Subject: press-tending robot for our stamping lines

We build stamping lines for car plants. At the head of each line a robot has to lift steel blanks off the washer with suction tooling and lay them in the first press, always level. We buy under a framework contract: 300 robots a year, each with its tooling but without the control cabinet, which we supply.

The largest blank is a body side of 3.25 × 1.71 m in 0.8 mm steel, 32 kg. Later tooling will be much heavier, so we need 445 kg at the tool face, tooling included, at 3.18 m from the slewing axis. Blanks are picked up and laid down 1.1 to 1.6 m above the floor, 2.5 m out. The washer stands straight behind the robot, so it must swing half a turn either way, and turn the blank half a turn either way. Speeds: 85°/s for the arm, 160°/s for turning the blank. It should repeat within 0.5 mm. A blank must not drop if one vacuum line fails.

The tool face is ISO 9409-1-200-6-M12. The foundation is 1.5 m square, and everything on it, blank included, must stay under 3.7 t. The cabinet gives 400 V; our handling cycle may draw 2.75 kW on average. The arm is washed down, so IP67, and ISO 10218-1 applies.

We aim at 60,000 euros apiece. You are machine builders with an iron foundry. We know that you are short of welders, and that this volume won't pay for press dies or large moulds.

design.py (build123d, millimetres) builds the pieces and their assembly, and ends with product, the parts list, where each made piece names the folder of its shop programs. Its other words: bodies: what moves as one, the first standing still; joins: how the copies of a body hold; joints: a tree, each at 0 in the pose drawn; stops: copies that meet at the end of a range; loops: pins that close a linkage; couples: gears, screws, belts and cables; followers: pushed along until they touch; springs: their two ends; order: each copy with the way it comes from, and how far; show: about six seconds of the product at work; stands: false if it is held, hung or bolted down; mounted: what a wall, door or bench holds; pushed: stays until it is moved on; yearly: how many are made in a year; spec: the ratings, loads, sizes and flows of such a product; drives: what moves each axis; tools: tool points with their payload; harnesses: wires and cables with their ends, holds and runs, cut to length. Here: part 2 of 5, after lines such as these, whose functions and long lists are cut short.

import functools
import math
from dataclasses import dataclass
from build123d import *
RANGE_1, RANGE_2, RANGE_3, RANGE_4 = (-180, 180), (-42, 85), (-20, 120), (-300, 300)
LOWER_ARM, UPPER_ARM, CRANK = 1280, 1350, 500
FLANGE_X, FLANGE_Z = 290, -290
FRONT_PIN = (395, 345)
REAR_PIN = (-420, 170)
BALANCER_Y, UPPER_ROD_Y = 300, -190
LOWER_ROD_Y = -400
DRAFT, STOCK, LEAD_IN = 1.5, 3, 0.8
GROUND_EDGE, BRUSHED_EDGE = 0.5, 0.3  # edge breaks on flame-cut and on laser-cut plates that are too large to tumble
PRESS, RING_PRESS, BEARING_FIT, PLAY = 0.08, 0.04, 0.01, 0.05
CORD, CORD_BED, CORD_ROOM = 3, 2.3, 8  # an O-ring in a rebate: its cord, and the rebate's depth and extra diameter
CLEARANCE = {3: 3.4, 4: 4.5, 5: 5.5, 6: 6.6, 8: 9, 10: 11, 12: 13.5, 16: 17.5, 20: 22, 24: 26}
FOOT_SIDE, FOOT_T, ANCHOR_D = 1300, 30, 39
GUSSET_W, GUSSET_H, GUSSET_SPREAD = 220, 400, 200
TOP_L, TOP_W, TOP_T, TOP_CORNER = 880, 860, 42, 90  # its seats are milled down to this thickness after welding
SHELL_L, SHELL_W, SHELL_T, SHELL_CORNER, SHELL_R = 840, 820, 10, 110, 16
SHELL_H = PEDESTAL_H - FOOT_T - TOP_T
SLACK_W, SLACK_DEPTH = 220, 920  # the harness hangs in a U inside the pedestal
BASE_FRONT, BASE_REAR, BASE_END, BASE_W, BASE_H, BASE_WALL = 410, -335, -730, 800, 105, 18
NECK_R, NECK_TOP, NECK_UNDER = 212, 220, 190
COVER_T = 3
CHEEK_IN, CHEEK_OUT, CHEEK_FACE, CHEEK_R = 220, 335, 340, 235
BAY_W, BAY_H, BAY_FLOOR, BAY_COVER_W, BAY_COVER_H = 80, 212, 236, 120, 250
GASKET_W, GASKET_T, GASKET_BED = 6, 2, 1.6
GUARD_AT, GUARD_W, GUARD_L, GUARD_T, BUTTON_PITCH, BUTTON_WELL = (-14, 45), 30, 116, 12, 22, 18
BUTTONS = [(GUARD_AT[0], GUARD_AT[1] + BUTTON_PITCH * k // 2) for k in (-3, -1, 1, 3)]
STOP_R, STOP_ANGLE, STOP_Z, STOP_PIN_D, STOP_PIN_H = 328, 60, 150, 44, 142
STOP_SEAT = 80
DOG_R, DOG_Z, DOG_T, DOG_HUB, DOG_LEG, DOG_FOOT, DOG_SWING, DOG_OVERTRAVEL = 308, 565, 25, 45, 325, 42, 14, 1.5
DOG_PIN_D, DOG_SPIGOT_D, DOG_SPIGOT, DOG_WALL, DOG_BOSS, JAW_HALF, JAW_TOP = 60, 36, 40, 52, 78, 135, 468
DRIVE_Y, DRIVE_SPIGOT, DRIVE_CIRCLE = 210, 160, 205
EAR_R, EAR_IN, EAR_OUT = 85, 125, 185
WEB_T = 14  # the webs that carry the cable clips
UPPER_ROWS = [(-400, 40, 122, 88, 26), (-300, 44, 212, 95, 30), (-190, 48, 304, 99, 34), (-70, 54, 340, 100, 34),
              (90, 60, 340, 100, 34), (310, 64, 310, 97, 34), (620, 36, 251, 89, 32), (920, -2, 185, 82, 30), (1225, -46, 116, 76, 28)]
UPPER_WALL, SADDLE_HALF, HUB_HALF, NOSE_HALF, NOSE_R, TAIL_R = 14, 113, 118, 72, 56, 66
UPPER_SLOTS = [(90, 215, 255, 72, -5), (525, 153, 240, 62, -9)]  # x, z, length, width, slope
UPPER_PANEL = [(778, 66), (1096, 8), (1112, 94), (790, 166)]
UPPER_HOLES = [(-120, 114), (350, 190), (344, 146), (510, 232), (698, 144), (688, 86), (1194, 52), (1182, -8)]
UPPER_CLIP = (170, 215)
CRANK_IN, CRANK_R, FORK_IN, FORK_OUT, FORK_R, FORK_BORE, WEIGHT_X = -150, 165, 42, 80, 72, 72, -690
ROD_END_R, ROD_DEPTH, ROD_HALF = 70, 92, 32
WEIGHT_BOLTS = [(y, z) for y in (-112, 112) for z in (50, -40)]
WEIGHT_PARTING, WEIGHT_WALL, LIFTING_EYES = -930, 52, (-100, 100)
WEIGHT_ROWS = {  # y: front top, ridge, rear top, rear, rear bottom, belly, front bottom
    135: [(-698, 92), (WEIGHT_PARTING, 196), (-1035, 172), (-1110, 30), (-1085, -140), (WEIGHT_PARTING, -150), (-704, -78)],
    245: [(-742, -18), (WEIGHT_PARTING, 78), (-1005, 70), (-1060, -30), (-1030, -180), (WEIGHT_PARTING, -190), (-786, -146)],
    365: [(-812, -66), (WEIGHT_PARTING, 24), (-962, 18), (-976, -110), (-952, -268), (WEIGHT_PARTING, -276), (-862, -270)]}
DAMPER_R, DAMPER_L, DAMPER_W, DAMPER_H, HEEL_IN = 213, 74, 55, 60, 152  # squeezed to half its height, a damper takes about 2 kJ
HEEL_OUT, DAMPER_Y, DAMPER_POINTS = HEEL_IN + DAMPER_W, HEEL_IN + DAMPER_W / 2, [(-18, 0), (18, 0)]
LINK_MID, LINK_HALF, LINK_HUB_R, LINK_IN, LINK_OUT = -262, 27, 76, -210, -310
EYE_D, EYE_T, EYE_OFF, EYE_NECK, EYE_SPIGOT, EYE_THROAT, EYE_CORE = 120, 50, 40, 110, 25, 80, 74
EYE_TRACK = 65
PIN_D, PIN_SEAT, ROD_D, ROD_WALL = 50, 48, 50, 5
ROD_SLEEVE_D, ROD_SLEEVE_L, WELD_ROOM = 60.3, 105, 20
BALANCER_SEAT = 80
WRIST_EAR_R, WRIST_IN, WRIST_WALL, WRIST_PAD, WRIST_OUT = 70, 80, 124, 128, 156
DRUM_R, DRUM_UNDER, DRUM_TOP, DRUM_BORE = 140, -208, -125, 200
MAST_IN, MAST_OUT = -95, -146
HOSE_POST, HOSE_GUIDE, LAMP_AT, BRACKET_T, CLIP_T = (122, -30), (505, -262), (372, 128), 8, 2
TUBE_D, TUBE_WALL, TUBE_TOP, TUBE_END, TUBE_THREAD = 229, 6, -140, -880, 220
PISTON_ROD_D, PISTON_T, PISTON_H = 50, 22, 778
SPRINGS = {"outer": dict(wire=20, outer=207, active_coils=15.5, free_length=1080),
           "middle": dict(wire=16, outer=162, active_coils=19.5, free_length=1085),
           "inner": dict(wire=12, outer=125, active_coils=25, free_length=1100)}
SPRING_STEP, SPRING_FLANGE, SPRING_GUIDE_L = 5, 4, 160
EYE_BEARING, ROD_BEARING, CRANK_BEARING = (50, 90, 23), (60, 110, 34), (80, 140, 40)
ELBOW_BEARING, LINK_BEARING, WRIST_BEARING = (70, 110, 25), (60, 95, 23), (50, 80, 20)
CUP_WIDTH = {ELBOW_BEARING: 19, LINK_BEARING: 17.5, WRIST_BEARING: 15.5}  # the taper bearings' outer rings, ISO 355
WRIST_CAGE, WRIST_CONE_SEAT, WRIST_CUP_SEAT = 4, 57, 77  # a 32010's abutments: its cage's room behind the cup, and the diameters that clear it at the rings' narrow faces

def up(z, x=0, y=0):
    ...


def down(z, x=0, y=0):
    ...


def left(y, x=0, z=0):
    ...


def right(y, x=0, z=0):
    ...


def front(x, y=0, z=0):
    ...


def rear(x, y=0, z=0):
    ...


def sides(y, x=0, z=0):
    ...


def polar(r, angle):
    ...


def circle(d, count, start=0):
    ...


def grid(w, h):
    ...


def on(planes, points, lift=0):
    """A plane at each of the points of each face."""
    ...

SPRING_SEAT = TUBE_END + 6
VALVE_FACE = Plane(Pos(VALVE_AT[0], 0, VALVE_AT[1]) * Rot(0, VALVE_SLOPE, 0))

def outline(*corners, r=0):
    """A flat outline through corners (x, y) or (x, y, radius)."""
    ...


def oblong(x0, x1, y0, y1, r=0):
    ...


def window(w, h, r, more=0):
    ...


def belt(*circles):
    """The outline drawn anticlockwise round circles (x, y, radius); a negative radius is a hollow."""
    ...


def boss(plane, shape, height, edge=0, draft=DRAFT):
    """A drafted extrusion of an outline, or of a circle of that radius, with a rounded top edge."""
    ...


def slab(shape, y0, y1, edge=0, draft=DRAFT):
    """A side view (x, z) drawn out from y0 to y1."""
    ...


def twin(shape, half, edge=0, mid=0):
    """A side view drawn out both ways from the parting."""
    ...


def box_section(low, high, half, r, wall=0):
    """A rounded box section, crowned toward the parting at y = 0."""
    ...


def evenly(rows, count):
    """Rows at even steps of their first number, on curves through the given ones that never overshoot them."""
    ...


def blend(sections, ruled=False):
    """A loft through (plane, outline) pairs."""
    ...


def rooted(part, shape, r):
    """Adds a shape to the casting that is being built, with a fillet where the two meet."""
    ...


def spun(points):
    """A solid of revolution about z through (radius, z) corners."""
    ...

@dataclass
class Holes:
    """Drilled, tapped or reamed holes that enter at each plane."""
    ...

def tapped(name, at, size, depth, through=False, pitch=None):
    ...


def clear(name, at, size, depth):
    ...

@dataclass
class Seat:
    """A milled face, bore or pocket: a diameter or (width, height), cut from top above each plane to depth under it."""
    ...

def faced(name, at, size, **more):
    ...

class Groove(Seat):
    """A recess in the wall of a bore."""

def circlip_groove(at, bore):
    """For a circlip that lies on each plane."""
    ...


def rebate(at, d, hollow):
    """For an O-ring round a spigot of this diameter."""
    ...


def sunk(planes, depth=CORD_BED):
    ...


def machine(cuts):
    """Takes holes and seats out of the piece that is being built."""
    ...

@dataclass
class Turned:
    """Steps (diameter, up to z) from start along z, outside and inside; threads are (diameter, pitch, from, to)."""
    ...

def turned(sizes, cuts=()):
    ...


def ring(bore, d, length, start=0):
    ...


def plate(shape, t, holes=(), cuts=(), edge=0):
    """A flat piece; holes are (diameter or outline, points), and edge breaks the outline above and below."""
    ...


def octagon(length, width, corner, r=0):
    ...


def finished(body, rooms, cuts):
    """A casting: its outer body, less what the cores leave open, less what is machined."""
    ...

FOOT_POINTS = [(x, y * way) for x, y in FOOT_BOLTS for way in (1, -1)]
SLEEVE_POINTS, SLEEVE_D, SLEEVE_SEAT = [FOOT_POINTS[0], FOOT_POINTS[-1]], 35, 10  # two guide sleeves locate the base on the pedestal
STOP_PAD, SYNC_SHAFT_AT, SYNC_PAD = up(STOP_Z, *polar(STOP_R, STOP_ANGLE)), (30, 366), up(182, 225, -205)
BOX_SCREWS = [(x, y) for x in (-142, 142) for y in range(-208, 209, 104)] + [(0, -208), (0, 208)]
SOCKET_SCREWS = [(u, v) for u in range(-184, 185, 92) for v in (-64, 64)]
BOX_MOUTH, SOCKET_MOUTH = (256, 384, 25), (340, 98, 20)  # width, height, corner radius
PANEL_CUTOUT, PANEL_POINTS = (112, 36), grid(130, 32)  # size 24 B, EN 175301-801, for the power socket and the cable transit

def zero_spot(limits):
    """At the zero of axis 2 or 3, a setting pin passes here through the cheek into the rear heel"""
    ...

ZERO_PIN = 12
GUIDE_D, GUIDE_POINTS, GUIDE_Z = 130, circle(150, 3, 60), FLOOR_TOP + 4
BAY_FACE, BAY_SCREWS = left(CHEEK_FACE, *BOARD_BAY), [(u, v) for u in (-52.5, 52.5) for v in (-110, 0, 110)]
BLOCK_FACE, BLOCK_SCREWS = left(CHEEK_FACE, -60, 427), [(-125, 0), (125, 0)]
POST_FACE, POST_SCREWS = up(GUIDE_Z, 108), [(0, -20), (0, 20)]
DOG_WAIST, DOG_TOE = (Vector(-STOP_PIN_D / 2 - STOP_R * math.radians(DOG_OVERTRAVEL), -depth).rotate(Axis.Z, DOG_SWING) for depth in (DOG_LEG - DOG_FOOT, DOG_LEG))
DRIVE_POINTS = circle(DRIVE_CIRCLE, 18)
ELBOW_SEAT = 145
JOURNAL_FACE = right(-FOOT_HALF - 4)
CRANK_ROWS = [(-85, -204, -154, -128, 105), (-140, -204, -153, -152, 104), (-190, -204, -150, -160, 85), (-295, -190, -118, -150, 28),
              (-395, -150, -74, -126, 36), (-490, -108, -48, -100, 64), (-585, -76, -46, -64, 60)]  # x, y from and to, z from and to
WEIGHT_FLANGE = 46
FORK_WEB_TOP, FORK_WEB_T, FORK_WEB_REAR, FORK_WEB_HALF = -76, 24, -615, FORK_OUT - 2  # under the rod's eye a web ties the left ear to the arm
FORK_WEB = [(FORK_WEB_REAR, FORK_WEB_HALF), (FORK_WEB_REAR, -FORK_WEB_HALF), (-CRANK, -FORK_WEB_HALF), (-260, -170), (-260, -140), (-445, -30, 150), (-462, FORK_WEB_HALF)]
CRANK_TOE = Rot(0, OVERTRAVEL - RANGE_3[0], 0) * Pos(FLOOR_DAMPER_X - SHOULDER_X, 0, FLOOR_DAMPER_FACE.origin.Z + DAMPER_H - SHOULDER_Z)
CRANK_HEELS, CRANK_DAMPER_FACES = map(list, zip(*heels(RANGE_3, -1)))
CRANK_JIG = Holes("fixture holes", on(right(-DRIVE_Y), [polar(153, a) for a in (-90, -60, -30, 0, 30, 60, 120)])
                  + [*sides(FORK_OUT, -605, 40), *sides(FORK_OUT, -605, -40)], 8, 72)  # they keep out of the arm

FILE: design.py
CRANK_CUTS = [
    faced("gearbox face", [right(-DRIVE_Y)], 286, hollow=70),
    Seat("gearbox pilot", [right(-DRIVE_Y)], DRIVE_SPIGOT, 8, hollow=70, fit=True),
    faced("journal face", [left(CRANK_IN)], 126, hollow=70),
    Seat("journal bore", [left(CRANK_IN)], CRANK_BEARING[0], DRIVE_Y + CRANK_IN - 7, hollow=70, fit=True),
    faced("left fork face", [left(FORK_OUT, -CRANK)], 112, hollow=62),
    Seat("right fork face", [right(-FORK_OUT, -CRANK)], 112, top=52, hollow=62),
    Seat("fork bores", sides(FORK_OUT, -CRANK), FORK_BORE, FORK_OUT - FORK_IN + 1, hollow=62, fit=True),
    Seat("counterweight seats", sides(152, WEIGHT_X - 13, 4), (26, 210), 94),
    tapped("gearbox screws", on(right(-DRIVE_Y), DRIVE_POINTS), 16, 28),
    tapped("damper screws", on(CRANK_DAMPER_FACES, DAMPER_POINTS), 8, 14),
    Holes("zero pin hole", [right(-HEEL_OUT, *zero_spot(RANGE_3))], ZERO_PIN, 20, False, reamed=True),
    tapped("lifting eyes", [up(88, WEIGHT_X + WEIGHT_FLANGE / 2, y) for y in LIFTING_EYES], 12, 18),
    clear("counterweight bolts", [rear(WEIGHT_X, *at) for at in WEIGHT_BOLTS], 20, WEIGHT_FLANGE)]


@functools.cache
def crank_body():
    ear = belt((-CRANK, 0, FORK_R), (WEIGHT_X + 32, 55, 20), (WEIGHT_X + 32, -50, 20), (FORK_WEB_REAR + 30, -70, 20), (-CRANK, -60, 30))
    with BuildPart() as part:
        add(slab(belt((0, 0, CRANK_R)), CRANK_IN - 2, 3 - DRIVE_Y, 4))
        add(boss(right(8 - DRIVE_Y), 140, 8 + STOCK))
        add(boss(left(CRANK_IN - 6), 60, 6 + STOCK))
        rooted(part, blend([(front(x), oblong(*sizes, 14)) for x, *sizes in CRANK_ROWS]), 12)
        rooted(part, boss(down(FORK_WEB_TOP), outline(*FORK_WEB, r=8).mirror(Plane.XZ), FORK_WEB_T, 5, 0), 6)
        for way, face in zip((1, -1), sides(FORK_OUT - 8, -CRANK)):
            add(slab(ear, way * FORK_IN, way * (FORK_OUT - 2), 6))
            add(boss(face, 53, 8 + STOCK))
            add(boss(rear(WEIGHT_X + 6, way * 105, 4), oblong(-38, 38, -76, 76, 14), 6 + STOCK))
        cove = [(FORK_IN + 12, -12), (FORK_IN + 12, 20), (FORK_IN, 20), (FORK_IN, 0, 8)]
        add(boss(front(FORK_WEB_REAR + 2, 0, FORK_WEB_TOP), outline(*cove, *[(-y, *more) for y, *more in cove[::-1]]), 133, draft=0))
        add(boss(front(WEIGHT_X + 3), outline((-148, -80), (148, -80), (148, 88), (FORK_IN + 2, 88, 8), (FORK_IN + 2, -24), (-FORK_IN - 2, -24),
                                              (-FORK_IN - 2, 88, 8), (-148, 88), r=18), WEIGHT_FLANGE - 3, 4, 0))
        add(CRANK_HEELS)
        add(slab(outline((-DAMPER_W / 2 - 6, 0), (DAMPER_W / 2 + 3, 0, 4), (DAMPER_W / 2 + 3, 44, 4), (-DAMPER_W / 2 - 6, 44)), FORK_IN + 12, -FORK_IN - 12, draft=0).moved(CRANK_TOE))
    return part.part


def crank_rooms():
    return [boss(right(CRANK_IN + 25), 36, 110, draft=0), boss(right(105, -CRANK), 32, 240, draft=0)]


def make_crank():
    return finished(crank_body(), crank_rooms(), [CRANK_JIG, *CRANK_CUTS])


# Counterweight: winged to swing round the frame, and grooved for the parallel rod
WEIGHT_SPOTS = [p for y in (-337, 337) for p in (front(-843, y, -208), rear(-968, y, -208))]  # flats cast into the wings, on which the drill starts square
WEIGHT_JIG = Holes("fixture holes", WEIGHT_SPOTS + [front(WEIGHT_X - 5, y, -40) for y in (-45, 0, 45)], 9, 88)
(BROW_X, BROW_Z), (RIDGE_X, RIDGE_Z) = WEIGHT_ROWS[135][:2]
WEIGHT_SLOPE = Plane(Pos(BROW_X, 0, BROW_Z) * Rot(0, math.degrees(math.atan2(RIDGE_Z - BROW_Z, BROW_X - RIDGE_X)), 0))
WEIGHT_CUTS = [faced("seats", [front(WEIGHT_X, y, 5) for y in (-104, 104)], (84, 164)),
               tapped("bolts", [front(WEIGHT_X, *at) for at in WEIGHT_BOLTS], 20, 35),
               tapped("lifting eyes", on(WEIGHT_SLOPE, [(-80, y) for y in LIFTING_EYES]), 12, 22)]


def weight_loft(rows, edge):
    """The counterweight's facets through side views at each y, sharp only on the parting."""
    stations = [(-y, rows[y]) for y in reversed(rows)] + list(rows.items())
    return blend([(right(y), outline(*[(x, z, 0 if x == WEIGHT_PARTING else edge) for x, z in row])) for y, row in stations], ruled=True)


def rod_groove(more=0):
    rows = ((WEIGHT_X + 10, -5, 52), (WEIGHT_PARTING, 70, 45), (-1130, 58, 52))
    return blend([(front(x), oblong(-half - more, half + more, z - more, 400, 20 + more)) for x, z, half in rows], ruled=True)


@functools.cache
def counterweight_body():
    tip = max(WEIGHT_ROWS) - 3
    with BuildPart() as part:
        add(weight_loft(WEIGHT_ROWS, 18))
        add(rod_groove(), mode=Mode.SUBTRACT)
        add(boss(rear(-1070, 0, -40), oblong(-105, 105, -66, 66, 60), 42, 3))  # rim of the core's opening
        for way in (1, -1):
            add(boss(up(-300), outline((WEIGHT_PARTING, way * tip), (WEIGHT_PARTING + 200, way * (tip - 7)), (WEIGHT_PARTING, way * (tip + 40)),
                                       (WEIGHT_PARTING - 200, way * (tip - 7))), 400, draft=0), mode=Mode.SUBTRACT)
            add(boss(front(WEIGHT_X - 30, way * 104, 5), oblong(-34, 34, -74, 74, 14), 30 + STOCK))
        with Locations(*WEIGHT_SPOTS):
            add(boss(down(20), 13, 20, 3, 5), mode=Mode.SUBTRACT)
    return part.part


@functools.cache
def counterweight_rooms():
    """The foundry's iron walls end at 60, so the weight is cored from behind."""
    rows = {120: [(-752, 58), (WEIGHT_PARTING, 140), (-1002, 124), (-1056, 20), (-1040, -90), (WEIGHT_PARTING, -97), (-756, -38)],
            225: [(-800, -38), (WEIGHT_PARTING, 34), (-978, 30), (-1012, -30), (-992, -124), (WEIGHT_PARTING, -128), (-822, -96)],
            315: [(-852, -72), (WEIGHT_PARTING, -12), (-946, -16), (-956, -90), (-944, -186), (WEIGHT_PARTING, -188), (-884, -176)]}
    with BuildPart() as room:
        add(weight_loft(rows, 8))
        add(rod_groove(WEIGHT_WALL - 6), mode=Mode.SUBTRACT)
        add(boss(rear(-1000, 0, -40), oblong(-70, 70, -32, 32, 31), 150))
    return [room.part]


def make_counterweight():
    return finished(counterweight_body(), counterweight_rooms(), [WEIGHT_JIG, *WEIGHT_CUTS])


# Parallel rod: an I-section with a bearing eye at each end
ROD_FACES = [left(ROD_HALF + 2, 0, z) for z in (0, LOWER_ARM)]
ROD_WEB = 14
ROD_JIG = Holes("fixture holes", [left(ROD_WEB / 2, 0, z) for z in (130, LOWER_ARM - 130)], 8, ROD_WEB)
ROD_CUTS = [faced("eye faces", ROD_FACES, 140, hollow=96),
            Seat("bearing seats", ROD_FACES, ROD_BEARING[1] - RING_PRESS, ROD_HALF + 2 + ROD_BEARING[2] / 2, hollow=96, fit=True),
            circlip_groove([left(ROD_BEARING[2] / 2, 0, z) for z in (0, LOWER_ARM)], ROD_BEARING[1])]


@functools.cache
def parallel_rod_body():
    half = ROD_DEPTH / 2
    with BuildPart() as part:
        add(twin(belt((0, 0, ROD_END_R), (half + 100, 90, -100), (half + 100, LOWER_ARM - 90, -100), (0, LOWER_ARM, ROD_END_R),
                      (-half - 100, LOWER_ARM - 90, -100), (-half - 100, 90, -100)), ROD_HALF, 3))
        for way in (1, -1):
            add(slab(oblong(14 - half, half - 14, 85, LOWER_ARM - 85, 25), way * (ROD_HALF + 1), way * ROD_WEB / 2, 6, 5), mode=Mode.SUBTRACT)
        for face in ROD_FACES:
            add(boss(face.offset(-6), 65, 6 + STOCK))
            add(spun([(0, -45), (51, -45), (49.5, 0), (51, 45), (0, 45)]).moved(face.offset(-ROD_HALF - 2).location), mode=Mode.SUBTRACT)
    return part.part


def make_parallel_rod():
    return finished(parallel_rod_body(), [], [ROD_JIG, *ROD_CUTS])


# Upper arm: a tapering hollow box on a wider saddle, with a forked tail and a nose for the wrist
HUB_FACES, NOSE_FACES = sides(HUB_HALF), sides(NOSE_HALF, UPPER_ARM)
SHAFT_PILOT, SHAFT_THREAD, HUB_IN = 26, 36, 50
VALVE_FEET, CABLE_WINDOW = [(30, 0), (430, 0)], (-110, 128, 26, 58)
UPPER_CLIP_FACE = left(WEB_T / 2, *UPPER_CLIP)
UPPER_JIG = Holes("accessory holes", [p for at in UPPER_HOLES + [(-330, 110)] for p in sides(SADDLE_HALF, *at)], 9, 70)
UPPER_CUTS = [
    faced("hub faces", HUB_FACES, 118, hollow=24),
    Seat("shaft pilots", HUB_FACES, ELBOW_BEARING[0], SHAFT_PILOT + 2, hollow=24, fit=True),
    Seat("tail recesses", sides(FORK_OUT, -CRANK), 100, top=SADDLE_HALF - FORK_OUT + 1, hollow=62),
    Seat("tail bores", sides(FORK_OUT, -CRANK), FORK_BORE, FORK_OUT - FORK_IN + 1, hollow=62, fit=True),
    faced("nose faces", NOSE_FACES, 92, hollow=40),
    Seat("wrist shaft bores", NOSE_FACES, PIN_D, PIN_SEAT + 8, hollow=40, fit=True),
    tapped("elbow shaft threads", sides(HUB_HALF - SHAFT_PILOT - 2), SHAFT_THREAD, HUB_HALF - SHAFT_PILOT - 2 - HUB_IN, True, 2),
    tapped("valve plate screws", on(VALVE_FACE, VALVE_FEET), 8, 14),
    tapped("clip screw", [UPPER_CLIP_FACE], 8, WEB_T, True)]


def upper_loft(wall=0):
    return blend([(Plane((x, 0, 0), (0, 0, 1), (-1, 0, 0)), box_section(low, high - wall * 0.3 * (x < -100), half, r, wall)) for x, low, high, half, r in evenly(UPPER_ROWS, 16)])


@functools.cache
def upper_arm_body():
    end = UPPER_ROWS[-1][0]
    with BuildPart() as part:
        add(upper_loft())
        rooted(part, twin(belt((-CRANK, 0, TAIL_R), (-340, -105, -120), (-165, -100, -115), (0, 0, 72), (182, -62, -115), (262, 92, 28), (-335, 140, 30)), SADDLE_HALF, 9), 12)
        add(twin(belt((UPPER_ARM, 0, NOSE_R), (end - 30, 78, 26), (end - 30, -12, 26)), NOSE_HALF - 4, 8))
        for face, r in zip(HUB_FACES + NOSE_FACES, (56, 56, 43, 43)):
            add(boss(face.offset(-10), r, 10 + STOCK))
        for face in on(VALVE_FACE, VALVE_FEET):
            add(boss(face.offset(-20), 22, 20))
        (x0, _, _, half0, _), (x1, _, _, half1, _) = UPPER_ROWS[-3], UPPER_ROWS[-1]
        panel = slab(outline(*UPPER_PANEL, r=14), half0 + 1, half0 - 6, 0, 20).rotate(Axis((x0, half0, 0), (0, 0, 1)), math.degrees(math.atan2(half1 - half0, x1 - x0)))
        add([panel, panel.mirror(Plane.XZ)], mode=Mode.SUBTRACT)
    return part.part


def upper_slot(x, z, length, width, slope):
    return belt(*[(x + u, z + v, width / 2) for u, v in circle(length - width, 2, slope)])


@functools.cache
def upper_arm_rooms():
    end = UPPER_ROWS[-1][0]
    with BuildPart() as room:
        add(upper_loft(UPPER_WALL))
        add(boss(front(end - 22), oblong(-100, 100, -100, 200), 40, draft=0), mode=Mode.SUBTRACT)
        add(twin(belt((UPPER_ARM - 66, 14, 26), (end - 60, 35, 45)), NOSE_HALF - 24, 8))
        add(slab(outline((-600, -100), (-365, -100), (-365, 40), (-385, 85), (-600, 110)), FORK_IN, -FORK_IN, draft=0))  # the tail's fork
        add(boss(up(-110), oblong(-170, 270, -HUB_IN, HUB_IN, 30), 205, draft=0))  # cable mouth
        add(boss(VALVE_FACE.offset(-45), oblong(*CABLE_WINDOW, 15), 60, draft=0))
        for slot in UPPER_SLOTS:
            add(slab(upper_slot(*slot), 140, -140, draft=0))
        for x, r in ((-CRANK, 32), (0, 13), (UPPER_ARM, 21)):
            add(boss(right(140, x), r, 280, draft=0))
        add(twin(belt((*UPPER_CLIP, 18), (UPPER_CLIP[0], 340, 45)), WEB_T / 2), mode=Mode.SUBTRACT)
    return [room.part]


def make_upper_arm():
    return finished(upper_arm_body(), upper_arm_rooms(), [UPPER_JIG, *UPPER_CUTS])


# Elbow link: a ribbed triangle that joins the two levelling rods
LINK_PINS = [left(UPPER_ROD_Y - EYE_OFF, *FRONT_PIN), right(LOWER_ROD_Y + EYE_OFF, *REAR_PIN)]
LINK_SEAT, LINK_WEB, LINK_CAP_POINTS = -222, 14, circle(120, 4, 45)
LINK_THROAT, LINK_CAGE = 90, LINK_BEARING[2] - CUP_WIDTH[LINK_BEARING]
LINK_HOLLOW = (430, -70, -350)  # the sweep of its front edge
LINK_POCKETS = [[(105, 130), (215, 240, 200), (335, 325), (315, 366), (225, 365)], [(48, 98), (188, 362), (20, 362), (-52, 334), (-35, 98)], [(-68, 72), (-86, 320), (-352, 214), (-352, 160)]]
LINK_JIG = Holes("fixture holes", [left(LINK_MID + LINK_WEB / 2, *at) for at in ((255, 320), (5, 140), (-290, 190))], 8, LINK_WEB)
LINK_CUTS = [faced("hub faces", [right(LINK_OUT), left(LINK_IN)], 156, hollow=78),
             rebate([right(LINK_OUT)], LINK_BEARING[1], 78),
             Seat("bearing seat", sunk([right(LINK_OUT)]), LINK_BEARING[1] - RING_PRESS, LINK_SEAT - LINK_CAGE - LINK_OUT - CORD_BED, hollow=78, fit=True),
             Seat("seal seat", [left(LINK_IN)], LINK_THROAT, LINK_IN - LINK_SEAT + LINK_CAGE + 1, hollow=78, fit=True),
             faced("pin bosses", LINK_PINS, 98, hollow=40),
             Seat("pin bores", LINK_PINS, PIN_D, PIN_SEAT + 4, hollow=40, fit=True),
             tapped("cap screws", on(right(LINK_OUT), LINK_CAP_POINTS), 6, 14)]


@functools.cache
def elbow_link_body():
    with BuildPart() as part:
        add(twin(belt((0, 0, LINK_HUB_R - 4), LINK_HOLLOW, (*FRONT_PIN, 54), (15, 335, 55), (*REAR_PIN, 54)), LINK_HALF, 6, LINK_MID))
        for pocket in LINK_POCKETS:
            for way in (1, -1):
                add(slab(outline(*pocket, r=14), LINK_MID + way * (LINK_HALF + 1), LINK_MID + way * LINK_WEB / 2, 5, 5), mode=Mode.SUBTRACT)
        for y in (LINK_IN + STOCK, LINK_OUT - STOCK):
            add(slab(belt((0, 0, LINK_HUB_R)), LINK_MID, y))
        rooted(part, slab(belt((*FRONT_PIN, 45)), LINK_MID, UPPER_ROD_Y - EYE_OFF + STOCK), 4)
        rooted(part, slab(belt((*REAR_PIN, 46)), LINK_MID, LOWER_ROD_Y + EYE_OFF - STOCK), 6)
    return part.part


def elbow_link_rooms():
    return [boss(right(LINK_IN + 25), 40, 150, draft=0), boss(right(LINK_MID + 55, *FRONT_PIN), 21, 110, draft=0), boss(right(LINK_MID + 50, *REAR_PIN), 21, 173, draft=0)]


def make_elbow_link():
    return finished(elbow_link_body(), elbow_link_rooms(), [LINK_JIG, *LINK_CUTS])


# Wrist housing: a drum for gearbox 4, two ears round the arm's nose, and a mast for the upper rod
WRIST_FACES, WRIST_SEAT = sides(WRIST_OUT), 92
MAST_PIN = right(UPPER_ROD_Y + EYE_OFF, *FRONT_PIN)
CASE_4_POINTS = circle(226, 18, 10)
TORQUE_SCREWS = [(112, -85), (142, -115)]
WRIST_PADS = [left(WRIST_PAD, *at) for at in (HOSE_POST, *TORQUE_SCREWS)]
MAST_WEB, MAST_POCKET = -118, outline((205, -20), (270, -85), (400, -85), (422, 60), (424, 272), (348, 272), r=18)
MAST_RIB = belt((388, 280, 9), (372, 182, 9))
LAMP_FACE, LAMP_SCREWS = left(MAST_WEB, *LAMP_AT), [(0, -25), (0, 25)]
WRIST_JIG = Holes("fixture holes", [left(MAST_WEB, *at) for at in ((406, 225), (265, 30), (385, -40))]
                   + [p for at in ((72, -58), (175, -68)) for p in sides(-MAST_OUT, *at)], 8, 66)
DRUM_JIG = Holes("fixture holes in the drum", on(up(DRUM_TOP, FLANGE_X), [polar(133, a) for a in (20, 0, -20, 160, 180, -160)]), 9, DRUM_TOP - DRUM_UNDER)
WRIST_ZERO, WRIST_ZERO_PIN = polar(132, 10), 8  # at the zero of axis 4, a setting pin passes here through the drum into the output disc
WRIST_NIPPLE_Y = WRIST_SEAT + 2 * WRIST_BEARING[2] + 6
WRIST_NIPPLES = tapped("grease nipples", [Plane(Rot(0, 25, 0) * down(1 - WRIST_EAR_R, 0, y).location) for y in (WRIST_NIPPLE_Y, -WRIST_NIPPLE_Y)], 6, WRIST_EAR_R - WRIST_BEARING[1] / 2 - 1, True)
MAST_TOP = FRONT_PIN[1] + 54  # a leg on each ear is cast this high and milled off
WRIST_LEG_IN = WRIST_OUT - 34  # its neck is nearly as thick as the leg that it feeds
WRIST_CUTS = [Seat("fixture legs", sides(WRIST_OUT, 0, WRIST_EAR_R + 170.5), (56, 340), WRIST_OUT - WRIST_LEG_IN + 4, STOCK + 0.5),
              faced("ear faces", WRIST_FACES, 128, hollow=62),
              Seat("bearing seats", WRIST_FACES, WRIST_BEARING[1] - RING_PRESS, WRIST_OUT - WRIST_SEAT, hollow=62, fit=True),
              Seat("seal seats", sides(WRIST_SEAT), 72, WRIST_SEAT - WRIST_IN + 1, hollow=62, fit=True),
              faced("pin boss", [MAST_PIN], 90, hollow=40),
              Seat("pin bore", [MAST_PIN], PIN_D, PIN_SEAT + 8, hollow=40, fit=True),
              faced("dress pads", WRIST_PADS, 36),
              faced("gearbox face", [down(DRUM_UNDER, FLANGE_X)], 252, hollow=190),
              Seat("gearbox bore", [down(DRUM_UNDER, FLANGE_X)], DRUM_BORE, DRUM_TOP - DRUM_UNDER + 1, hollow=190, fit=True),
              tapped("gearbox screws", on(down(DRUM_UNDER, FLANGE_X), CASE_4_POINTS), 10, 21),
              Holes("zero pin hole", on(up(DRUM_TOP, FLANGE_X), [WRIST_ZERO]), WRIST_ZERO_PIN, DRUM_TOP - DRUM_UNDER - 3, reamed=True),
              tapped("dress screws", WRIST_PADS, 8, 20), WRIST_NIPPLES,
              tapped("lamp screws", on(LAMP_FACE, LAMP_SCREWS), 5, 14, True)]


@functools.cache
def wrist_housing_body():
    wall = belt((0, 0, WRIST_EAR_R - 3), (205, -165, 36), (325, -165, 30), (325, -128, 20), (205, -70, 30))
    mast = belt((*FRONT_PIN, 54), (105, 165, -110), (45, 10, 30), (215, -150, 30), (378, -150, 30), (414, 60, 30))
    with BuildPart() as part:
        add(boss(up(DRUM_UNDER + 3, FLANGE_X), DRUM_R + 3, DRUM_TOP - DRUM_UNDER - 3, 3, 0))
        add(boss(down(DRUM_UNDER + 5, FLANGE_X), 124, 5 + STOCK))
        for way, face in zip((1, -1), WRIST_FACES):
            add(slab(wall, way * (WRIST_IN + 2), way * WRIST_WALL, 8))
            add(slab(belt((0, 0, WRIST_EAR_R)), way * WRIST_IN, way * (WRIST_OUT - 3), 7))
            add(boss(face.offset(-8), 59, 8 + STOCK))
            add(slab(oblong(-14, 14, WRIST_EAR_R - 8, WRIST_EAR_R + 25), way * WRIST_LEG_IN, way * (WRIST_OUT - 10)))
            add(slab(oblong(-13, 13, WRIST_EAR_R + 4, MAST_TOP), way * WRIST_LEG_IN, way * (WRIST_OUT + STOCK)))
        add(slab(mast, MAST_IN, MAST_OUT, 8))
        add(slab(MAST_POCKET, MAST_OUT - 1, MAST_WEB - 14, 4, 5), mode=Mode.SUBTRACT)
        add(slab(MAST_POCKET, -WRIST_IN, MAST_WEB, 4, 3), mode=Mode.SUBTRACT)
        add(slab(MAST_RIB, MAST_WEB - 2, MAST_IN - 3, 3, 5))
        add(boss(MAST_PIN.offset(-10), 42, 10 + STOCK))
        for face in WRIST_PADS:
            add(boss(face.offset(-12), 15, 12 + STOCK))
    return part.part


def wrist_housing_rooms():
    return [boss(right(WRIST_OUT + 25), 32, 2 * WRIST_OUT + 50, draft=0), boss(MAST_PIN.offset(-70), 21, 95, draft=0),
            spun([(0, DRUM_UNDER - 20), (96, DRUM_UNDER - 20), (96, DRUM_TOP), (103, DRUM_TOP), (103, DRUM_TOP + 95), (0, DRUM_TOP + 95)]).moved(Pos(FLANGE_X, 0))]


def make_wrist_housing():
    return finished(wrist_housing_body(), wrist_housing_rooms(), [WRIST_JIG, DRUM_JIG, *WRIST_CUTS])


# Pedestal: two bent shells welded between a foot plate and a top plate
PEDESTAL_X = (BASE_FRONT + BASE_REAR) / 2
TOP_FACE = up(TOP_T, -PEDESTAL_X)
TOP_JIG = Holes("fixture holes", on(up(TOP_T + STOCK), grid(160, 760) + grid(160, 480)), 9, TOP_T + STOCK)
TOP_CUTS = [faced("seats", on(TOP_FACE, [(-250, 0), (320, 0)]), (340, TOP_W + 24)), Seat("guide sleeves", on(TOP_FACE, SLEEVE_POINTS), SLEEVE_D, SLEEVE_SEAT, fit=True),
            tapped("base bolts", on(TOP_FACE, FOOT_POINTS), 24, TOP_T, True)]
GUIDE_SLEEVE = Turned(-SLEEVE_SEAT, [(SLEEVE_D - 0.03, SLEEVE_SEAT - 1)], [(CLEARANCE[24], SLEEVE_SEAT - 1)], edge=1)
SHELL_CORNERS = [(0, -SHELL_W / 2), (SHELL_L / 2 - SHELL_CORNER, -SHELL_W / 2), (SHELL_L / 2, SHELL_CORNER - SHELL_W / 2),
                 (SHELL_L / 2, SHELL_W / 2 - SHELL_CORNER), (SHELL_L / 2 - SHELL_CORNER, SHELL_W / 2), (0, SHELL_W / 2)]


def bent(corners, t, r):
    """The section of a sheet whose outside runs anticlockwise through the corners, bent to the inner radius r."""
    points = [Vector(c) for c in corners]
    normals = [Vector(a.Y - b.Y, b.X - a.X).normalized() for a, b in zip(points, points[1:])]
    inner = [p + (m + n) * (t / (1 + m.dot(n))) for p, m, n in zip(points, normals[:1] + normals, normals + normals[-1:])]
    bends = [0 < k < len(points) - 1 for k in range(len(points))]
    return outline(*[(p.X, p.Y, (r + t) * b) for p, b in zip(points, bends)], *[(p.X, p.Y, r * b) for p, b in zip(inner, bends)][::-1])


def make_foot_plate():
    anchors = [p for p in grid(FOOT_SIDE - 130, FOOT_SIDE - 130) + circle(FOOT_SIDE - 130, 4)]
    return plate(oblong(-FOOT_SIDE / 2, FOOT_SIDE / 2, -FOOT_SIDE / 2, FOOT_SIDE / 2, 40), FOOT_T, [(ANCHOR_D, anchors), (600, [(0, 0)])], edge=GROUND_EDGE)


def make_top_plate():
    return plate(octagon(TOP_L, TOP_W, TOP_CORNER, 30), TOP_T + STOCK, [(belt((0, 0, 200), (-PEDESTAL_X - SLACK_W, 0, 80)), [(0, 0)])], [TOP_JIG, *TOP_CUTS], GROUND_EDGE)


def make_guide_sleeve():
    return turned(GUIDE_SLEEVE)


def make_pedestal_shell():
    return plate(bent(SHELL_CORNERS, SHELL_T, SHELL_R), SHELL_H)


def make_gusset():
    return plate(outline((20, 0), (GUSSET_W, 0), (GUSSET_W, 30, 10), (30, GUSSET_H, 10), (0, GUSSET_H), (0, 20)), SHELL_T, edge=BRUSHED_EDGE)


# Covers and fittings of base and frame
SOCKETS = {"power": (-75, 0), "signal": (35, 0), "user": (85, 0), "air": (132, 0)}
POWER_SCREWS = [(SOCKETS["power"][0] + u, SOCKETS["power"][1] + v) for u, v in PANEL_POINTS]
EARTH_STUD, LUG_THICKNESS, SERRATED_T = (-154, 30), 1, 0.8  # the stud is clinched in before coating, and a ring round it is left bare
CONNECTOR_CUTS = [tapped("power socket screws", on(up(4), POWER_SCREWS), 4, 4, True), Holes("earth stud", [up(4, *EARTH_STUD)], 6, 4)]
BOARD_W, BOARD_H, BOARD_T = 70, 190, 1.6
BRAKE_BOARD = (-34, 28, -6, 84)
BOARD_POINTS, BRAKE_BOARD_POINTS = grid(58, 178) + [(-29, -12), (29, -12)], [(u, v) for u in (-28, 8) for v in (14, 76)]
BOARD_LIFT, BRAKE_BOARD_LIFT, SWITCH_H = 40, 15, 7.5
BATTERY_AT, BATTERY_POINTS = (0, -52), [(-29, -52), (29, -52)]
STUD_POINTS = BOARD_POINTS + BRAKE_BOARD_POINTS + BATTERY_POINTS
GUARD_SCREWS = [(GUARD_AT[0], GUARD_AT[1] + way * (GUARD_L / 2 - 7)) for way in (1, -1)]
GUARD_CUTS = [Holes("wells", on(up(GUARD_T), BUTTONS), BUTTON_WELL, GUARD_T), clear("screws", on(up(GUARD_T), GUARD_SCREWS), 4, GUARD_T)]

BOARD_COVER_CUTS = [Holes("clinched studs", on(up(4), STUD_POINTS), 3, 4), tapped("guard screws", on(up(4), GUARD_SCREWS), 4, 4, True)]
POST_T, POST_H, POST_W, POST_X = 5, 112, 64, 84  # cable post
POST_CORNERS = [(POST_X, POST_H), (POST_X, 0), (POST_X + 42, 0)]
POST_CLIP = rear(POST_X, 22, POST_H - 16)
POST_CUTS = [clear("screws", [*on(up(POST_T, POST_FACE.origin.X), POST_SCREWS), POST_CLIP], 8, POST_T)]
STOP_PIN = Turned(-STOP_SEAT, [(PIN_D + PRESS, 0), (72, 6), (STOP_PIN_D, STOP_PIN_H)], edge=2)
DOG_SLEEVE = Turned(-DOG_SPIGOT, [(DOG_SPIGOT_D - 0.2, 0), (DOG_PIN_D - 0.2, DOG_T + 2), (DOG_PIN_D + 14, DOG_T + 10)], [(20.5, DOG_T + 10)], edge=1)
DOG_CUTS = [Seat("pivot", [up(DOG_T)], DOG_PIN_D, DOG_T + 0.5, fit=True)]
SYNC_SHAFT = Turned(-25, [(20, -5), (16, 0), (52, 195), (30, 225)], edge=2, threads=[(20, 2.5, -25, -5)])
SYNC_BLOCK = Turned(-21, [(16, -4), (13, 0), (68, 14), (46, 30), (24, 62)], edge=1.5, threads=[(16, 2, -21, -4)])
SYNC_SHAFT_CUTS, SYNC_BLOCK_CUTS = [Holes("tommy bar", [left(26, 0, 40)], 8, 52)], [Holes("tommy bar", [left(23, 0, 22)], 6, 46)]
SYNC_SHAFT_CUTS.append(Holes("zero pin hole", [up(SYNC_SHAFT.end)], ZERO_PIN, 30, False, reamed=True))
SYNC_CAP = Turned(195, [(44, 235)], [(29.8, 226), (0, 235)], edge=2)
CABLE_GUIDE = Turned(NECK_TOP - GUIDE_Z, [(GUIDE_D - PLAY, 0), (168, 8)], [(116, 8)], edge=2)  # it is also the track of a seal to DIN 3760
GUIDE_CUTS = [clear("screws", on(up(8), GUIDE_POINTS), 6, 8)]
DAMPER_FLOOR = 6
DAMPER_CUTS = [Seat("counterbores", on(up(DAMPER_H), DAMPER_POINTS), 20, DAMPER_H - DAMPER_FLOOR), Holes("sleeve holes", on(up(DAMPER_FLOOR), DAMPER_POINTS), 12.5, DAMPER_FLOOR)]
DAMPER_SLEEVE = Turned(0, [(12, 5.5), (19, 8)], [(8.5, 8)], edge=0.3)
# At the zero of axis 1, a setting pin that stands in the calibration shaft lies in the notch of the bar on the frame's side.
BLOCK_L, BLOCK_H, BLOCK_T = 296, 40, 25
BLOCK_NOTCH = (SYNC_SHAFT_AT[0] - BLOCK_FACE.origin.X, 0, SYNC_SHAFT_AT[1] - CHEEK_FACE)
BLOCK_CUTS = [Seat("counterbores", on(up(BLOCK_T), BLOCK_SCREWS), 22, 13), clear("screws", on(up(BLOCK_T - 13), BLOCK_SCREWS), 12, BLOCK_T - 13),
              tapped("lifting screw", [up(BLOCK_T)], 12, BLOCK_T, True)]


def make_box_cover():
    return plate(oblong(-160, 160, -222, 222, 12), COVER_T, [(CLEARANCE[6], BOX_SCREWS)], edge=BRUSHED_EDGE)


def make_connector_plate():
    return plate(oblong(-198, 198, -75, 75, 8), 4, [(CLEARANCE[6], SOCKET_SCREWS), (window(*PANEL_CUTOUT, 3), [SOCKETS["power"]]),
                                                    (25.2, [SOCKETS["signal"], SOCKETS["user"], SOCKETS["air"]])], CONNECTOR_CUTS, BRUSHED_EDGE)


def make_board_cover():
    return plate(oblong(-BAY_COVER_W / 2, BAY_COVER_W / 2, -BAY_COVER_H / 2, BAY_COVER_H / 2, 12), 4, [(CLEARANCE[6], BAY_SCREWS), (12, BUTTONS)], BOARD_COVER_CUTS)


def make_button_guard():
    """Each brake release button lies 7 deep in a well of its own, where only a fingertip reaches it (ISO 10218-1)."""
    return plate(window(GUARD_W, GUARD_L, 0).moved(Pos(*GUARD_AT)), GUARD_T, cuts=GUARD_CUTS)


def gasket(w, h, r):
    rim = GASKET_W - 0.3
    return plate(window(w + 2 * rim, h + 2 * rim, 12), GASKET_T, [(window(w, h, r), [(0, 0)])])


def make_board_gasket():
    return gasket(BAY_W, BAY_H, 10)


def make_box_gasket():
    return gasket(*BOX_MOUTH)


def make_connector_gasket():
    return gasket(*SOCKET_MOUTH)


def make_measurement_board():
    return plate(oblong(-BOARD_W / 2, BOARD_W / 2, -BOARD_H / 2, BOARD_H / 2), BOARD_T, [(3.2, [(u, -v) for u, v in BOARD_POINTS])])


def make_brake_board():
    return plate(oblong(*BRAKE_BOARD), BOARD_T, [(3.2, BRAKE_BOARD_POINTS)])


def make_cable_post():
    with BuildPart() as part:
        with BuildSketch(Plane.XZ):
            add(bent(POST_CORNERS, POST_T, POST_T))
        extrude(amount=POST_W / 2, both=True)
        machine(POST_CUTS)
    return part.part


def make_stop_pin():
    return turned(STOP_PIN)


def make_stop_dog():
    """A clapper: when its shank lies on one of the frame's jaws, the other flank of its foot stands upright against the pin."""
    side = [(DOG_TOE.X, DOG_TOE.Y, 6), (DOG_WAIST.X, DOG_WAIST.Y, 30), (DOG_WAIST.X, -70, 30), (DOG_HUB, -20, 30), (DOG_HUB, DOG_HUB, DOG_HUB - 1)]
    return plate(outline(*side, *[(-x, *more) for x, *more in side[::-1]]), DOG_T, cuts=DOG_CUTS, edge=GROUND_EDGE)


def make_dog_sleeve():
    return turned(DOG_SLEEVE)


def make_calibration_shaft():
    return turned(SYNC_SHAFT, SYNC_SHAFT_CUTS)


def make_calibration_block():
    return turned(SYNC_BLOCK, SYNC_BLOCK_CUTS)


def make_calibration_cap():
    return turned(SYNC_CAP)


def make_cable_guide():
    return turned(CABLE_GUIDE, GUIDE_CUTS)


def make_damper():
    return plate(oblong(-DAMPER_L / 2, DAMPER_L / 2, -DAMPER_W / 2, DAMPER_W / 2), DAMPER_H, cuts=DAMPER_CUTS)


def make_damper_sleeve():
    return turned(DAMPER_SLEEVE)


def make_damper_block():
    with BuildPart() as part:
        with BuildSketch():
            Rectangle(BLOCK_L, BLOCK_H)
        extrude(amount=BLOCK_T)
        machine(BLOCK_CUTS)
        with Locations(BLOCK_NOTCH):
            Box(ZERO_PIN, BLOCK_H, ZERO_PIN, mode=Mode.SUBTRACT)
    return part.part


# Shafts, pins and spacers
EYE_INNER, EYE_OUTER, WASHER_T = EYE_OFF - EYE_BEARING[2] / 2, EYE_OFF + EYE_BEARING[2] / 2, 3
ELBOW_PILOT = ELBOW_BEARING[0] - 0.03


def nut_end(d, z):
    """The relief and the fine thread for a KM lock nut that bears at z."""
    pitch = 1.5 if d == 50 else 2
    return [(d + BEARING_FIT, z - 3), (d - 2 * pitch, z + 1), (d, z + 14)], [(d, pitch, z + 14, z + 1)]


def elbow_shaft(steps, d, nut):
    floor = HUB_HALF - SHAFT_PILOT
    end, thread = nut_end(d, nut)
    return Turned(HUB_IN + 2, [(SHAFT_THREAD, floor - 5), (SHAFT_THREAD - 3, floor), (ELBOW_PILOT, ELBOW_SEAT - 1),
                               (ELBOW_BEARING[0] + BEARING_FIT, ELBOW_SEAT + ELBOW_BEARING[2]), (85, EAR_OUT + 3), *steps, *end],
                  edge=1, threads=[(SHAFT_THREAD, 2, HUB_IN + 2, floor - 5), *thread])


LINK_SPREAD = 20
LINK_NUT = 2 * LINK_BEARING[2] + LINK_SPREAD - LINK_SEAT
WRIST_PITCH = WRIST_BEARING[2] + WRIST_CAGE
WRIST_NUT = WRIST_SEAT + WRIST_PITCH + WRIST_BEARING[2]
EYE_PIN = Turned(-PIN_SEAT, [(PIN_D + PRESS, 0), (64, 8), *nut_end(PIN_D, EYE_OUTER + WASHER_T)[0]], edge=1, threads=nut_end(PIN_D, EYE_OUTER + WASHER_T)[1])
ANCHOR_PIN = Turned(2 - BALANCER_SEAT, EYE_PIN.outside, edge=1, threads=EYE_PIN.threads)  # the balancer's: a screw and a keeper draw its collar onto the frame
ANCHOR_CUTS = [tapped("keeper screw", [down(ANCHOR_PIN.start)], 16, 32)]
PIN_KEEPER = Turned(0, [(72, 10)], [(CLEARANCE[16], 10)], edge=1)
EYE_SPACER = Turned(8, [(EYE_TRACK, EYE_INNER - WASHER_T)], [(PIN_D + 0.15, EYE_INNER - WASHER_T)], edge=1)
BALANCER_SHAFT = elbow_shaft([(76, BALANCER_Y - EYE_OFF + 8)], PIN_D, BALANCER_Y - EYE_OFF + EYE_OUTER + WASHER_T)
LINK_SHAFT = elbow_shaft([(72, -LINK_SEAT)], LINK_BEARING[0], LINK_NUT)
SHAFT_FLATS = [Seat("spanner flats", [Plane((way * 32.5, 0, EAR_OUT + 14), (0, 1, 0), (way, 0, 0)) for way in (1, -1)], (70, 22.5), top=12)]
# Each bushing is ground to the length measured on its own elbow, which sets the preload; its nose clears the cage. The shafts are drawn up to 300 kN.
ELBOW_BUSHING = Turned(HUB_HALF, [(85, ELBOW_SEAT - 5), (78, ELBOW_SEAT)], [(ELBOW_BEARING[0] + 0.15, ELBOW_SEAT)])
WRIST_SPACER = Turned(CUP_WIDTH[WRIST_BEARING], [(WRIST_BEARING[1] - 0.2, WRIST_PITCH)],
                      [(WRIST_CUP_SEAT, WRIST_BEARING[2]), (74, WRIST_PITCH)], edge=0.3)  # ground to match its pair of bearings
CONE_SPACER = Turned(WRIST_BEARING[2], [(WRIST_CONE_SEAT, WRIST_PITCH)], [(PIN_D + 0.15, WRIST_PITCH)], edge=0.3)
LINK_SPACER = Turned(0, [(LINK_BEARING[1] - 0.2, LINK_SPREAD)], [(85, LINK_SPREAD)])
LINK_CAP = Turned(LINK_NUT - LINK_CAGE + 0.4, [(LINK_BEARING[1] - 0.15, -LINK_OUT), (142, 8 - LINK_OUT)], [(LINK_THROAT, -LINK_OUT - 2), (0, 8 - LINK_OUT)])
LINK_CAP_CUTS = [clear("screws", on(up(8 - LINK_OUT), LINK_CAP_POINTS), 6, 8)]
TIE_SEAT = WRIST_NUT - 6  # one screw through the nose ties the two wrist shafts together
WRIST_SHAFT = Turned(NOSE_HALF - PIN_SEAT, [(PIN_D + PRESS, NOSE_HALF), (60, WRIST_SEAT - WRIST_CAGE), *nut_end(PIN_D, WRIST_NUT)[0]], [(CLEARANCE[12], TIE_SEAT), (28, WRIST_NUT + 14)],
                     edge=1, threads=nut_end(PIN_D, WRIST_NUT)[1])
JOURNAL_Y = JOURNAL_FACE.origin.Y
CRANK_JOURNAL = Turned(CRANK_IN - 50, [(CRANK_BEARING[0] + PRESS, CRANK_IN), (95, JOURNAL_Y), (CRANK_BEARING[0] + RING_PRESS, JOURNAL_Y + CRANK_BEARING[2] + 2)], edge=1)
ROD_PIN = Turned(-FORK_OUT - 8, [(90, -FORK_OUT), (FORK_BORE + PRESS, -FORK_IN), (FORK_BORE - 3, -ROD_BEARING[2] / 2), (ROD_BEARING[0] + BEARING_FIT, 60)], edge=1)
ROD_PIN_CUTS = [tapped("cap screw", [up(60)], 12, 26), tapped("puller", [down(ROD_PIN.start)], 12, 20)]
ROD_PIN_CAP = Turned(ROD_BEARING[2] / 2, [(FORK_BORE - PLAY, FORK_OUT + 0.5), (90, FORK_OUT + 7)], [(ROD_BEARING[0] + 0.08, 62), (0, 74), (20, FORK_OUT + 7)], edge=1)
ROD_CAP_CUTS = [clear("screw", [down(62)], 12, 12)]


def make_eye_pin():
    return turned(EYE_PIN)


def make_balancer_pin():
    return turned(ANCHOR_PIN, ANCHOR_CUTS)


def make_pin_keeper():
    return turned(PIN_KEEPER)


def make_eye_spacer():
    return turned(EYE_SPACER)


def make_balancer_shaft():
    return turned(BALANCER_SHAFT, SHAFT_FLATS)


def make_link_shaft():
    return turned(LINK_SHAFT, SHAFT_FLATS)


def make_elbow_bushing():
    return turned(ELBOW_BUSHING)


def make_link_spacer():
    return turned(LINK_SPACER)


def make_wrist_spacer():
    return turned(WRIST_SPACER)


def make_cone_spacer():
    return turned(CONE_SPACER)


def make_link_cap():
    return turned(LINK_CAP, LINK_CAP_CUTS)


def make_wrist_shaft():
    return turned(WRIST_SHAFT)


def make_crank_journal():
    return turned(CRANK_JOURNAL)


def make_rod_pin():
    return turned(ROD_PIN, ROD_PIN_CUTS)


def make_rod_pin_cap():
    return turned(ROD_PIN_CAP, ROD_CAP_CUTS)


# Levelling rods: a tube with an eye welded into each end; both eyes are then bored in one jig, to their arm's length
EYE_GROOVE = circlip_groove([up(EYE_BEARING[2] / 2)], EYE_BEARING[1])
EYE_CUTS = [Seat("bearing seat", [up(EYE_T / 2)], EYE_BEARING[1] - RING_PRESS, (EYE_T + EYE_BEARING[2]) / 2, hollow=EYE_CORE - 2, fit=True),
            Seat("throat", [up(-EYE_BEARING[2] / 2)], EYE_THROAT, (EYE_T - EYE_BEARING[2]) / 2 + 0.5, hollow=EYE_CORE - 2), EYE_GROOVE]
EYE_END = [Seat("spigot", [front(EYE_NECK)], 84, top=EYE_SPIGOT + 0.5, island=ROD_D - 2 * ROD_WALL - 0.4)]
# A nipple in each eye feeds the groove in its bearing's outer ring.
ROD_NIPPLE, PISTON_NIPPLE, LUG_NIPPLE = (tapped("grease nipple", [face], 6, face.origin.length - EYE_BEARING[1] / 2, True)
                                         for face in (rear(-EYE_D / 2), right(-EYE_D / 2), rear(-EYE_D / 2 - 4)))


def eye_outline():
    half, end = ROD_D / 2 + 1, EYE_NECK + EYE_SPIGOT
    with BuildSketch() as sketch:
        Circle(EYE_D / 2)
        add(oblong(0, end, -half, half))
        fillet([v for v in sketch.vertices() if 0 < v.X < EYE_D / 2], 30)
    return sketch.face()


def make_rod_eye():
    with BuildPart() as part:
        extrude(eye_outline(), EYE_T / 2, both=True)
        machine([*EYE_CUTS, *EYE_END, ROD_NIPPLE])
    return part.part


def make_rod_sleeve():
    return ring(ROD_SLEEVE_D - 2 * ROD_WALL, ROD_SLEEVE_D, ROD_SLEEVE_L, EYE_NECK)


def make_lower_rod_tube():
    return ring(ROD_D - 2 * ROD_WALL, ROD_D, LOWER_ARM - 2 * EYE_NECK, EYE_NECK)


def make_upper_rod_tube():
    return ring(ROD_D - 2 * ROD_WALL, ROD_D, UPPER_ARM - 2 * EYE_NECK, EYE_NECK)


# Balancer: the rod pulls its piston down on three nested springs, in grease
TUBE_BORE, HEAD_TOP, LUG_T, SPRING_SPIGOT = TUBE_D - 2 * TUBE_WALL, TUBE_TOP + 18, 60, 82
GUIDE_RING_D, PISTON_EYE_END, PISTON_NECK, PISTON_SINK = 70, 72, 84, 14
BALANCER_TUBE = Turned(TUBE_END, [(TUBE_D, TUBE_TOP)], [(TUBE_BORE, TUBE_TOP - 30), (TUBE_THREAD, TUBE_TOP)], threads=[(TUBE_THREAD, 3, TUBE_TOP, TUBE_TOP - 30)])
# The head and its plugs go in with sealant. The lock screw is tapped into the tube alone: its tip stands in the head's relief, at whatever angle the head comes tight.
HEAD_RELIEF_D, HEAD_RELIEF = TUBE_D - 16, TUBE_TOP - 12
BALANCER_HEAD = Turned(TUBE_TOP - 28, [(TUBE_THREAD, HEAD_RELIEF), (HEAD_RELIEF_D, TUBE_TOP), (TUBE_D, HEAD_TOP)], [(185, TUBE_TOP - 8), (0, HEAD_TOP)],
                       edge=1, threads=[(TUBE_THREAD, 3, TUBE_TOP - 28, HEAD_RELIEF)])
HEAD_LOCK, HEAD_PLUGS = rear(-TUBE_D / 2, 0, HEAD_RELIEF + 3.5), on(up(HEAD_TOP), [(0, -62), (0, 62)])  # in place of the plugs, two screws hold the piston down for a change
TUBE_CUTS = [tapped("lock screw", [HEAD_LOCK], 6, TUBE_WALL, True)]
HEAD_CUTS = [tapped("unloading screws", HEAD_PLUGS, 12, 26, True)]
# Steps on cover and piston centre the two larger springs, and a guide at each end keeps the inner one straight.
SPRING_BORES = {name: sizes["outer"] - 2 * sizes["wire"] for name, sizes in SPRINGS.items()}
SPRING_LIFTS = {"outer": 0, "middle": SPRING_STEP, "inner": 2 * SPRING_STEP + SPRING_FLANGE}
OUTER_STEP, MIDDLE_STEP = SPRING_BORES["outer"] - 2, SPRING_BORES["middle"] - 2
SPRING_GUIDE = Turned(0, [(SPRINGS["inner"]["outer"] - 1, SPRING_FLANGE), (SPRING_BORES["inner"] - 3, SPRING_GUIDE_L)], [(SPRING_SPIGOT + 0.3, SPRING_GUIDE_L)], edge=1.5)
# From outside, the cover's bore holds a circlip, a wiper seal and the guide ring; a nipple feeds the rod through a groove behind the ring and holes in it.
COVER_FACE, COVER_TOP, WIPER_W = TUBE_END - 16, TUBE_END + 54, 8
GUIDE_RING = Turned(COVER_FACE + 20, [(GUIDE_RING_D - 0.08, COVER_TOP - 10)], [(PISTON_ROD_D + 0.06, COVER_TOP - 10)], edge=1)
END_COVER = Turned(COVER_FACE, [(TUBE_D, TUBE_END), (TUBE_BORE - 0.2, SPRING_SEAT), (OUTER_STEP, SPRING_SEAT + SPRING_STEP), (MIDDLE_STEP, SPRING_SEAT + 2 * SPRING_STEP),
                                (SPRING_SPIGOT, COVER_TOP)], [(GUIDE_RING_D, GUIDE_RING.end), (56, COVER_TOP)], edge=1.5)
WIPER_FACE, GREASE_Z, GREASE_W = down(GUIDE_RING.start - WIPER_W), COVER_FACE + 25, 4
COVER_NIPPLE = tapped("grease nipple", [down(COVER_FACE, 0, 43)], 6, GREASE_Z - COVER_FACE - 3)
END_COVER_CUTS = [circlip_groove([WIPER_FACE], GUIDE_RING_D), Groove("grease groove", [up(GREASE_Z + GREASE_W / 2)], 86, GREASE_W, hollow=GUIDE_RING_D), COVER_NIPPLE]
GUIDE_RING_CUTS = [Groove("grease groove", [up(GREASE_Z + GREASE_W / 2)], PISTON_ROD_D + 3, GREASE_W, hollow=PISTON_ROD_D),
                   Holes("grease holes", sides(GUIDE_RING_D / 2, 0, GREASE_Z), 3, (GUIDE_RING_D - PISTON_ROD_D) / 2)]
# The rod is of quenched and tempered bar. Held by its flats, it is drawn into the eye with 500 N m, which preloads the thread to four times the springs' pull.
PISTON_NUT, EYE_THREAD, NUT_THREAD, RELIEF_R = PISTON_H + PISTON_T - PISTON_SINK, 30, 36, 2
PISTON_ROD = Turned(PISTON_NECK - 36, [(EYE_THREAD, PISTON_NECK), (PISTON_ROD_D - 0.08, PISTON_H - PISTON_SINK), (NUT_THREAD, PISTON_NUT + 32)],
                    edge=1.2, threads=[(EYE_THREAD, 2, PISTON_NECK - 36, PISTON_NECK - 2 * RELIEF_R), (NUT_THREAD, 2, PISTON_NUT + 32, PISTON_NUT)])
ROD_RELIEFS = [(EYE_THREAD / 2, PISTON_NECK - RELIEF_R), (NUT_THREAD / 2, PISTON_NUT - RELIEF_R)]  # half round
ROD_FLATS = [Seat("spanner flats", [Plane((way * 23, 0, PISTON_H - 60), (0, 1, 0), (way, 0, 0)) for way in (1, -1)], (50, 24), top=3)]
BAND_Z, BAND_W, BAND_BORE = PISTON_H + 3.5, 15, TUBE_BORE - 5
PISTON = Turned(PISTON_H - 30, [(SPRING_SPIGOT, PISTON_H - 2 * SPRING_STEP), (MIDDLE_STEP, PISTON_H - SPRING_STEP), (OUTER_STEP, PISTON_H), (TUBE_BORE - 1.5, BAND_Z),
                                (BAND_BORE, BAND_Z + BAND_W + 0.2), (TUBE_BORE - 2, PISTON_H + PISTON_T)],
                [(52, PISTON_H - PISTON_SINK), (NUT_THREAD + 0.2, PISTON_NUT), (78, PISTON_H + PISTON_T)])
PISTON_CUTS = [Holes("air holes", on(up(PISTON_NUT), circle(67, 6, 30)), 8, PISTON_NUT - PISTON.start)]
PISTON_EYE_CUTS = [faced("rod face", [front(PISTON_NECK)], 84), Seat("neck", [front(PISTON_EYE_END)], 92, top=PISTON_NECK - PISTON_EYE_END + 0.5, island=PISTON_ROD_D - 2),
                   tapped("rod", [front(PISTON_NECK)], EYE_THREAD, PISTON_NECK - EYE_CORE / 2, True, 2)]
LUG_CUTS = [Seat("bearing seat", [up(LUG_T / 2)], EYE_BEARING[1] - RING_PRESS, (LUG_T + EYE_BEARING[2]) / 2, hollow=EYE_CORE - 2, fit=True),
            Seat("throat", [up(-EYE_BEARING[2] / 2)], EYE_THROAT, (LUG_T - EYE_BEARING[2]) / 2 + 0.5, hollow=EYE_CORE - 2), EYE_GROOVE]


def lug_outline():
    return belt((0, 0, EYE_D / 2 + 4), (-HEAD_TOP, 0, 74)).intersect(oblong(-100, -HEAD_TOP, -100, 100)).face()


def piston_eye_outline():
    return belt((0, 0, EYE_D / 2), (PISTON_NECK - 15, 0, 32)).intersect(oblong(-100, PISTON_NECK + STOCK, -100, 100)).face()


def make_balancer_lug():
    with BuildPart() as part:
        extrude(lug_outline(), LUG_T / 2, both=True)
        machine([*LUG_CUTS, LUG_NIPPLE])
    return part.part


def make_piston_eye():
    with BuildPart() as part:
        extrude(piston_eye_outline(), EYE_T / 2, both=True)
        machine([*EYE_CUTS, *PISTON_EYE_CUTS, PISTON_NIPPLE])
    return part.part


def make_balancer_tube():
    return turned(BALANCER_TUBE, TUBE_CUTS)


def make_balancer_head():
    return turned(BALANCER_HEAD, HEAD_CUTS)


def make_end_cover():
    return turned(END_COVER, END_COVER_CUTS)


def make_guide_ring():
    return turned(GUIDE_RING, GUIDE_RING_CUTS)


def make_piston_rod():
    with BuildPart() as part:
        with BuildSketch(Plane.XZ):
            add(Plane.XZ.to_local_coords(PISTON_ROD.section()))
            with Locations(*ROD_RELIEFS):
                Circle(RELIEF_R, mode=Mode.SUBTRACT)
        revolve(axis=Axis.Z)
        machine(ROD_FLATS)
    return part.part


def make_piston():
    return turned(PISTON, PISTON_CUTS)


def make_spring_guide():
    return turned(SPRING_GUIDE)
